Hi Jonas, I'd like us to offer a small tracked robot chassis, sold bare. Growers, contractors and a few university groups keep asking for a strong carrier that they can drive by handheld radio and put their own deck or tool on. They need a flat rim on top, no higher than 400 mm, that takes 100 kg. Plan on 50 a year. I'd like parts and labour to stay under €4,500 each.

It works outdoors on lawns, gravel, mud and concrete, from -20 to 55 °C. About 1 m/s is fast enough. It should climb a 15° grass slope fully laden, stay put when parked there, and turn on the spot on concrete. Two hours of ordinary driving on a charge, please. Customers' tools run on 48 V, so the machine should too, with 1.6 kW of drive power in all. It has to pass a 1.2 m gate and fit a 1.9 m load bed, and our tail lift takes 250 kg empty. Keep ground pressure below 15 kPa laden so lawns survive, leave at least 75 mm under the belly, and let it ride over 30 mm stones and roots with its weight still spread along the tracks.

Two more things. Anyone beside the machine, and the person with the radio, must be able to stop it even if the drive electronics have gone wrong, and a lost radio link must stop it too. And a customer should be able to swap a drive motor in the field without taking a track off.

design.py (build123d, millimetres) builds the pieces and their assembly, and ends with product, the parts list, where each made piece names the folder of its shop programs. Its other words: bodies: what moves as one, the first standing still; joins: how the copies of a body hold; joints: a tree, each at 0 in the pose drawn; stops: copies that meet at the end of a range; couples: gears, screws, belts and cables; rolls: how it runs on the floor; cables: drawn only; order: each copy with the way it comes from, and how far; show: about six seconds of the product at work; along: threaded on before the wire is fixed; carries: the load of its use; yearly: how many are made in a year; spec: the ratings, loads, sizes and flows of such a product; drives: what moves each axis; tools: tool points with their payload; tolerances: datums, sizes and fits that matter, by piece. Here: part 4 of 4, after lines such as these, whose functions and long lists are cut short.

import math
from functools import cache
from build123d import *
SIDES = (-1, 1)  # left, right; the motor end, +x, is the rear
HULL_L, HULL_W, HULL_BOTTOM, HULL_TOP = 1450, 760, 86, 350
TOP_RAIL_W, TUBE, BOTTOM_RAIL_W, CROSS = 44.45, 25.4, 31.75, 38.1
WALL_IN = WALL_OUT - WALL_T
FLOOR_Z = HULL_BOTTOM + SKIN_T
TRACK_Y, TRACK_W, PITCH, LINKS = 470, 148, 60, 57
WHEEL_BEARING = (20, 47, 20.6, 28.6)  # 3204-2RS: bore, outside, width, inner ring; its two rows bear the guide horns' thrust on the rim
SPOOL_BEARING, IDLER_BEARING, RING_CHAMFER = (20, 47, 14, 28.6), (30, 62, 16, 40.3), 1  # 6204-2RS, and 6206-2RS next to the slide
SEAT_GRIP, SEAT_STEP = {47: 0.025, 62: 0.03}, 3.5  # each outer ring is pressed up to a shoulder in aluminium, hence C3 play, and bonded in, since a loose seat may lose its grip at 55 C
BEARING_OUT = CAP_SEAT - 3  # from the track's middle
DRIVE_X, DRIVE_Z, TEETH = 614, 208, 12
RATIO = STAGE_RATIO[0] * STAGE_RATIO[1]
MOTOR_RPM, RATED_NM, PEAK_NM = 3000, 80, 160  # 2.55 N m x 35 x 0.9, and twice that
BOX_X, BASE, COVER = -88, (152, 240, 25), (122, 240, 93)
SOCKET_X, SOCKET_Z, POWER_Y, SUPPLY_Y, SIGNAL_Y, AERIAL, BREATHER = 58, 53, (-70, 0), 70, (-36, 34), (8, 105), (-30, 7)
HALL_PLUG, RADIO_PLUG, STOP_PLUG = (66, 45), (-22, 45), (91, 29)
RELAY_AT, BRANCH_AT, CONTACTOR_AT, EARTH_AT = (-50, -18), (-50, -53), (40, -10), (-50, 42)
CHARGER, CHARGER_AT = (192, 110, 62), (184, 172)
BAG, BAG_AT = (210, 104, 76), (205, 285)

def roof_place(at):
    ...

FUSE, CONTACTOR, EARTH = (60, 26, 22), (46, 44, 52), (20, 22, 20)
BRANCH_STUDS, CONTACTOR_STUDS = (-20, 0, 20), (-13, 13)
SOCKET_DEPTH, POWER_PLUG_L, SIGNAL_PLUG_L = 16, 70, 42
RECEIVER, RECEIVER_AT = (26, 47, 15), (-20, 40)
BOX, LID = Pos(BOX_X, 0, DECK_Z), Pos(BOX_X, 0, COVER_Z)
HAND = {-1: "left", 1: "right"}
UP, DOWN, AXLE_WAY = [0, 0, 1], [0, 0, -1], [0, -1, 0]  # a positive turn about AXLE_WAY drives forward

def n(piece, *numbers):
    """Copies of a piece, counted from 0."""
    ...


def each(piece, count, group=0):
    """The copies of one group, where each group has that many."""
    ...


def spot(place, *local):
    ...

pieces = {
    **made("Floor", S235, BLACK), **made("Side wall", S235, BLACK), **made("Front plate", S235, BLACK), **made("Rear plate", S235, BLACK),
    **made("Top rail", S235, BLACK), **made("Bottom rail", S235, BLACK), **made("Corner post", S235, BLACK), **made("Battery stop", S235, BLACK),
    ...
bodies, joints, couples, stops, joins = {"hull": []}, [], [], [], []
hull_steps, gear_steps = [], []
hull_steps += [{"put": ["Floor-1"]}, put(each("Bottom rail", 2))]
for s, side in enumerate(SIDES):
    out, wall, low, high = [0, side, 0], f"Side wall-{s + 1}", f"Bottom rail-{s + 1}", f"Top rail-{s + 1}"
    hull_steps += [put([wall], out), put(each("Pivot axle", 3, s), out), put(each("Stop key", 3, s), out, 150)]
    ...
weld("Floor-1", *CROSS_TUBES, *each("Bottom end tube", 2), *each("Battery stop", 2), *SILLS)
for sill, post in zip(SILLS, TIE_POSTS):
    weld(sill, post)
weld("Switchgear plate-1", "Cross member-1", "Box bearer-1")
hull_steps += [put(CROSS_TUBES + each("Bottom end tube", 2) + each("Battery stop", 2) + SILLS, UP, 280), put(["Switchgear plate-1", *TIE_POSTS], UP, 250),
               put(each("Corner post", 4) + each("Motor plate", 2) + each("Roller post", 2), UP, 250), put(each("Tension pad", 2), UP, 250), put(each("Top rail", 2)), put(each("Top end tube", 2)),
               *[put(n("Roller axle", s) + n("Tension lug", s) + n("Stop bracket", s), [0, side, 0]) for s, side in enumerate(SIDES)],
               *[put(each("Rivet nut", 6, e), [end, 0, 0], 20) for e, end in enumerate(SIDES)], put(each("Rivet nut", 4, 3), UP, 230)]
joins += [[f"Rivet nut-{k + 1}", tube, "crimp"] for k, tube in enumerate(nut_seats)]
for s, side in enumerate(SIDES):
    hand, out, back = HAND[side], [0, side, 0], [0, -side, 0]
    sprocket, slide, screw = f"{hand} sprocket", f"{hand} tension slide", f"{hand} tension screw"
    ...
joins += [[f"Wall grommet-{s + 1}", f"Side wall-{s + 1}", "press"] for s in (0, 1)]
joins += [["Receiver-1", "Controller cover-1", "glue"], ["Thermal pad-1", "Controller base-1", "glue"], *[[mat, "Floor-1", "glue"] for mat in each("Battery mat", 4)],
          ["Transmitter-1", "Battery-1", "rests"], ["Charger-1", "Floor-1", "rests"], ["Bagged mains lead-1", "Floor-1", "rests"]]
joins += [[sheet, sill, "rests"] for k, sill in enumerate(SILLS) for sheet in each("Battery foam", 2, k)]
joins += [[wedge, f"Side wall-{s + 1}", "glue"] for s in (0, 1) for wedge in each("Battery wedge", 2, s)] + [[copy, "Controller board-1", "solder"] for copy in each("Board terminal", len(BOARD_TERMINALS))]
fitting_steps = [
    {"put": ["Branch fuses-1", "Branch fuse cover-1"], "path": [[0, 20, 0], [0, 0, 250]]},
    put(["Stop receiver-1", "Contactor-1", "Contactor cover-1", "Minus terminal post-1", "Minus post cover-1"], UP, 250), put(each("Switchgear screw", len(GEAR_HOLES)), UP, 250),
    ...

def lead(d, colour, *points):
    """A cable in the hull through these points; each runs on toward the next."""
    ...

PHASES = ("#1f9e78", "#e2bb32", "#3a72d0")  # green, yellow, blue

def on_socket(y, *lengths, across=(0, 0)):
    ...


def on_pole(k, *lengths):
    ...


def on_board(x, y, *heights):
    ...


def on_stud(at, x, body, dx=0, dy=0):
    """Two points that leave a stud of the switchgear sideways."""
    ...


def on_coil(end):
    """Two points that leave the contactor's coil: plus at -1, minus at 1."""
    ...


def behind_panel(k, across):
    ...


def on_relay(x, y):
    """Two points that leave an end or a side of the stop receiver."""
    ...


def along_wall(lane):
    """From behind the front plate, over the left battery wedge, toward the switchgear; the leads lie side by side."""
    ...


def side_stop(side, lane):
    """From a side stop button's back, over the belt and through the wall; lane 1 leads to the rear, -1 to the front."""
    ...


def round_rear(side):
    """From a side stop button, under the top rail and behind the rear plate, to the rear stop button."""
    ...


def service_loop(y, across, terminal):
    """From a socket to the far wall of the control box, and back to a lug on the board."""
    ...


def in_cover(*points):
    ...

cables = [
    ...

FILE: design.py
    lead(4, "red", *on_stud(CONTACTOR_AT, CONTACTOR_STUDS[0], CONTACTOR, dx=-1), (-276, -298, 186), (-273, -318, 168), *on_stud(BRANCH_AT, BRANCH_STUDS[2], FUSE, dx=1)[::-1]),
    lead(6, "black", *on_pole(2, 24, 27), (-693, -16, 275), (-672, 5, 288), (-610, 12, 292), (-537, 33, 292), (-462, 8, 288), (-430, -60, 286), (-402, -150, 284), (-412, -192, 268), *on_pole(1, 24)),
    lead(6, "black", *on_pole(4, 24, 27), (-693, 152, 275), (-672, 173, 288), (-610, 180, 296), (-537, 192, 304), (-462, 170, 308), (-415, 100, 308), (-390, 40, 298), (-392, 2, 284), (-412, -24, 272),
         *on_pole(3, 24)),
    lead(6, "black", *on_pole(6, 24, 27), (-692, 284, 274), (-690, 200, 294), (-680, 100, 312), (-660, 25, 322), (-590, -8, 318), (-499, 22, 304), (-425, 76, 290), (-404, 114, 278), (-416, 136, 267), *on_pole(5, 24)),
    lead(7, "black", *on_pole(7, 24, 34), (-390, 296, 256), (-345, 272, 200), (-325, 215, 122), (-318, 130, 98), (-315, -60, 96), (-350, -160, 120), (-368, -212, 152),
         *on_stud(EARTH_AT, 0, EARTH, dx=-1)[::-1]),
    # stop circuit and charge lead
    lead(2.5, "red", *behind_panel(1, 4), (-680, -60, 228), (-698, -110, 244), *along_wall(2), (-386, -336, 190), *on_stud(BRANCH_AT, BRANCH_STUDS[0], FUSE, dx=-1)[::-1]),
    lead(2.5, "red", *behind_panel(1, -4), (-674, -42, 240), (-674, -84, 284), *behind_panel(0, -4)[::-1]),
    lead(2.5, "red", *behind_panel(0, 4), (-676, -110, 309), (-690, -94, 315), (-708, -62, 315), (-710, -20, 315), (-710, 270, 315), (-708, 300, 315), (-692, 336, 313), *side_stop(1, -1)[::-1]),
    *[lead(2.5, "red", *round_rear(side)) for side in SIDES],
    lead(2.5, "red", *side_stop(-1, -1), (-677, -360, 308), (-673, -356, 294), (-662, -357, 281), *along_wall(3)[4:], (-392, -314, 180), *on_relay(-1, 0)[::-1]),
    lead(2.5, "red", *on_relay(1, 0), (-268, -308, 150), (-252, -322, 156), *on_coil(-1)[::-1]),
    lead(2.5, "black", *on_relay(0, 1), *on_stud(EARTH_AT, 0, EARTH, dy=-1)[::-1]),
    lead(2.5, "black", *on_coil(1), (-262, -232, 160), *on_stud(EARTH_AT, 0, EARTH, dx=1)[::-1]),
    lead(3, "red", *behind_panel(2, 4), (-678, 18, 212), (-690, -40, 200), (-708, -100, 218), *along_wall(0), (-345, -364, 176), *on_stud(BRANCH_AT, BRANCH_STUDS[1], FUSE, dy=-1)[::-1]),
    lead(3, "black", *behind_panel(2, -4), (-674, 28, 208), (-686, -40, 194), (-703, -100, 214), *along_wall(1), (-396, -310, 200), (-350, -268, 170), *on_stud(EARTH_AT, 0, EARTH, dy=-1)[::-1]),
    # the charger's leads run into their bag
    *[lead(6, "black", *[(CHARGER_AT[0] + end * (CHARGER[0] / 2 + out), CHARGER_AT[1] - 28, FLOOR_Z + 24) for out in (0, 4)], (CHARGER_AT[0] + end * 126, CHARGER_AT[1] + 4, FLOOR_Z + 42),
           (BAG_AT[0] + end * 134, BAG_AT[1] - 30, FLOOR_Z + 48), (BAG_AT[0] + end * (BAG[0] / 2 - 1), BAG_AT[1], FLOOR_Z + 0.55 * BAG[2])) for end in SIDES],
    # inside the control box, each with a service loop: sockets to the board's terminals and plugs, and the receiver; then its antenna
    *[lead(3.5, colour, *service_loop(y, 5 * (k - 1), 3 * s + k)) for s, y in enumerate(POWER_Y) for k, colour in enumerate(PHASES)],
    *[lead(4, colour, *service_loop(SUPPLY_Y, 4 * side, terminal)) for side, colour, terminal in zip(SIDES, ("black", "red"), (6, 7))],
    lead(2, "red", *on_socket(SUPPLY_Y, -SOCKET_DEPTH, -SOCKET_DEPTH - 8, across=(-6, 0)), *in_cover((18, 55, 72), (18, 5, 78), (38, 20, 80), (30, 80, 78), (-12, 96, 58)), *on_board(*STOP_PLUG, 40, 18, 0)),
    *[lead(3.5, "grey", *on_socket(y, -SOCKET_DEPTH, -SOCKET_DEPTH - 10), *in_cover((16, side * 42, 68), (24, side * 72, 74), (12, side * 94, 62), (-30, side * 96, 56)),
           *on_board(side * HALL_PLUG[0], HALL_PLUG[1], 32, 16, 0)) for side, y in zip(SIDES, SIGNAL_Y)],
    lead(2.5, "grey", *[spot(LID, RECEIVER_AT[0], RECEIVER_AT[1] - RECEIVER[1] / 2 - out, COVER[2] - 12) for out in (0, 10)],
         *in_cover((-5, -35, 81), (-5, -80, 81), (-28, -92, 80), (-44, -60, 79), (-30, -28, 60)), *on_board(*RADIO_PLUG, 32, 16, 0)),
    lead(1.5, "black", *[spot(LID, RECEIVER_AT[0], RECEIVER_AT[1] + RECEIVER[1] / 2 + out, COVER[2] - 12) for out in (0, 6)], spot(LID, 0, 90, COVER[2] - 26), *[spot(LID * roof_place(AERIAL), 0, 0, -down) for down in (16, 8)]),
    lead(2.5, "black", *[spot(LID * roof_place(AERIAL), 0, 0, up) for up in (10, 14)], (-105, 108, 268), (-160, 105, 252), (-205, 80, 190)),
]


def seats(*bearings):
    """Bearing seats (bearing, its middle along the axis) are held close, since heat leaves the rings little grip."""
    return {"general": "ISO 2768-mK", "features": [{"at": [(bearing[1] - SEAT_GRIP[bearing[1]]) / 2, 0, z], "size": "JS6", "ra": 1.6} for bearing, z in bearings]}


SPOOL_MIDDLE = BEARING_OUT - SPOOL_BEARING[2] / 2
tolerances = {"Wheel insert": seats((WHEEL_BEARING, BEARING_OUT - WHEEL_BEARING[2] / 2)), "Top roller": seats(*((SPOOL_BEARING, side * SPOOL_MIDDLE) for side in SIDES)),
              "Idler": seats((SPOOL_BEARING, SPOOL_MIDDLE), (IDLER_BEARING, IDLER_BEARING[2] / 2 - BEARING_OUT))}


def drive_to(left, right, seconds):
    return {"move": {"left sprocket": left, "right sprocket": right, "roll": (left + right) / 720 * TEETH * PITCH}, "seconds": seconds}


product = {
    "name": "Tracked robot chassis",
    "yearly": 50,
    "pieces": pieces,
    "bodies": bodies,
    "joins": joins,
    "joints": joints,
    "stops": stops,
    "couples": couples,
    "rolls": {"along": [-1, 0, 0], "wheels": []},
    "drives": [{"joint": f"{HAND[side]} sprocket", "by": n("Motor stator", s) + n("Motor rotor", s), "rated": RATED_NM, "peak": PEAK_NM, "speed": round(6 * MOTOR_RPM / RATIO), "brake": True} for s, side in enumerate(SIDES)],
    "tools": [{"on": "Top rail-1", "at": [0, -WALL_IN + TOP_RAIL_W / 2, HULL_TOP], "payload_kg": 100}],
    "carries": [{"on": each("Top rail", 2), "newtons": 1000}],
    "cables": cables,
    "tolerances": tolerances,
    "order": hull_steps + gear_steps + fitting_steps,
    "show": [drive_to(360, 360, 2.5), drive_to(270, 450, 1), drive_to(-90, 90, 2.5)],
    "spec": {"grams": 215000, "volts": 48, "watts": 1600, "use": "outdoor", "celsius": [-20, 55],
             # peak torque; both runs of a track on its idler at that torque; half the laden machine on one pair of discs, on a kerb
             "loads": [*({"joint": f"{hand} sprocket", "newton_metres": PEAK_NM} for hand in HAND.values()),
                       {"on": "Idler-1", "newtons": 3200, "way": [1, 0, 0]}, {"on": "Road wheel-1", "newtons": 800, "way": UP}]},
}
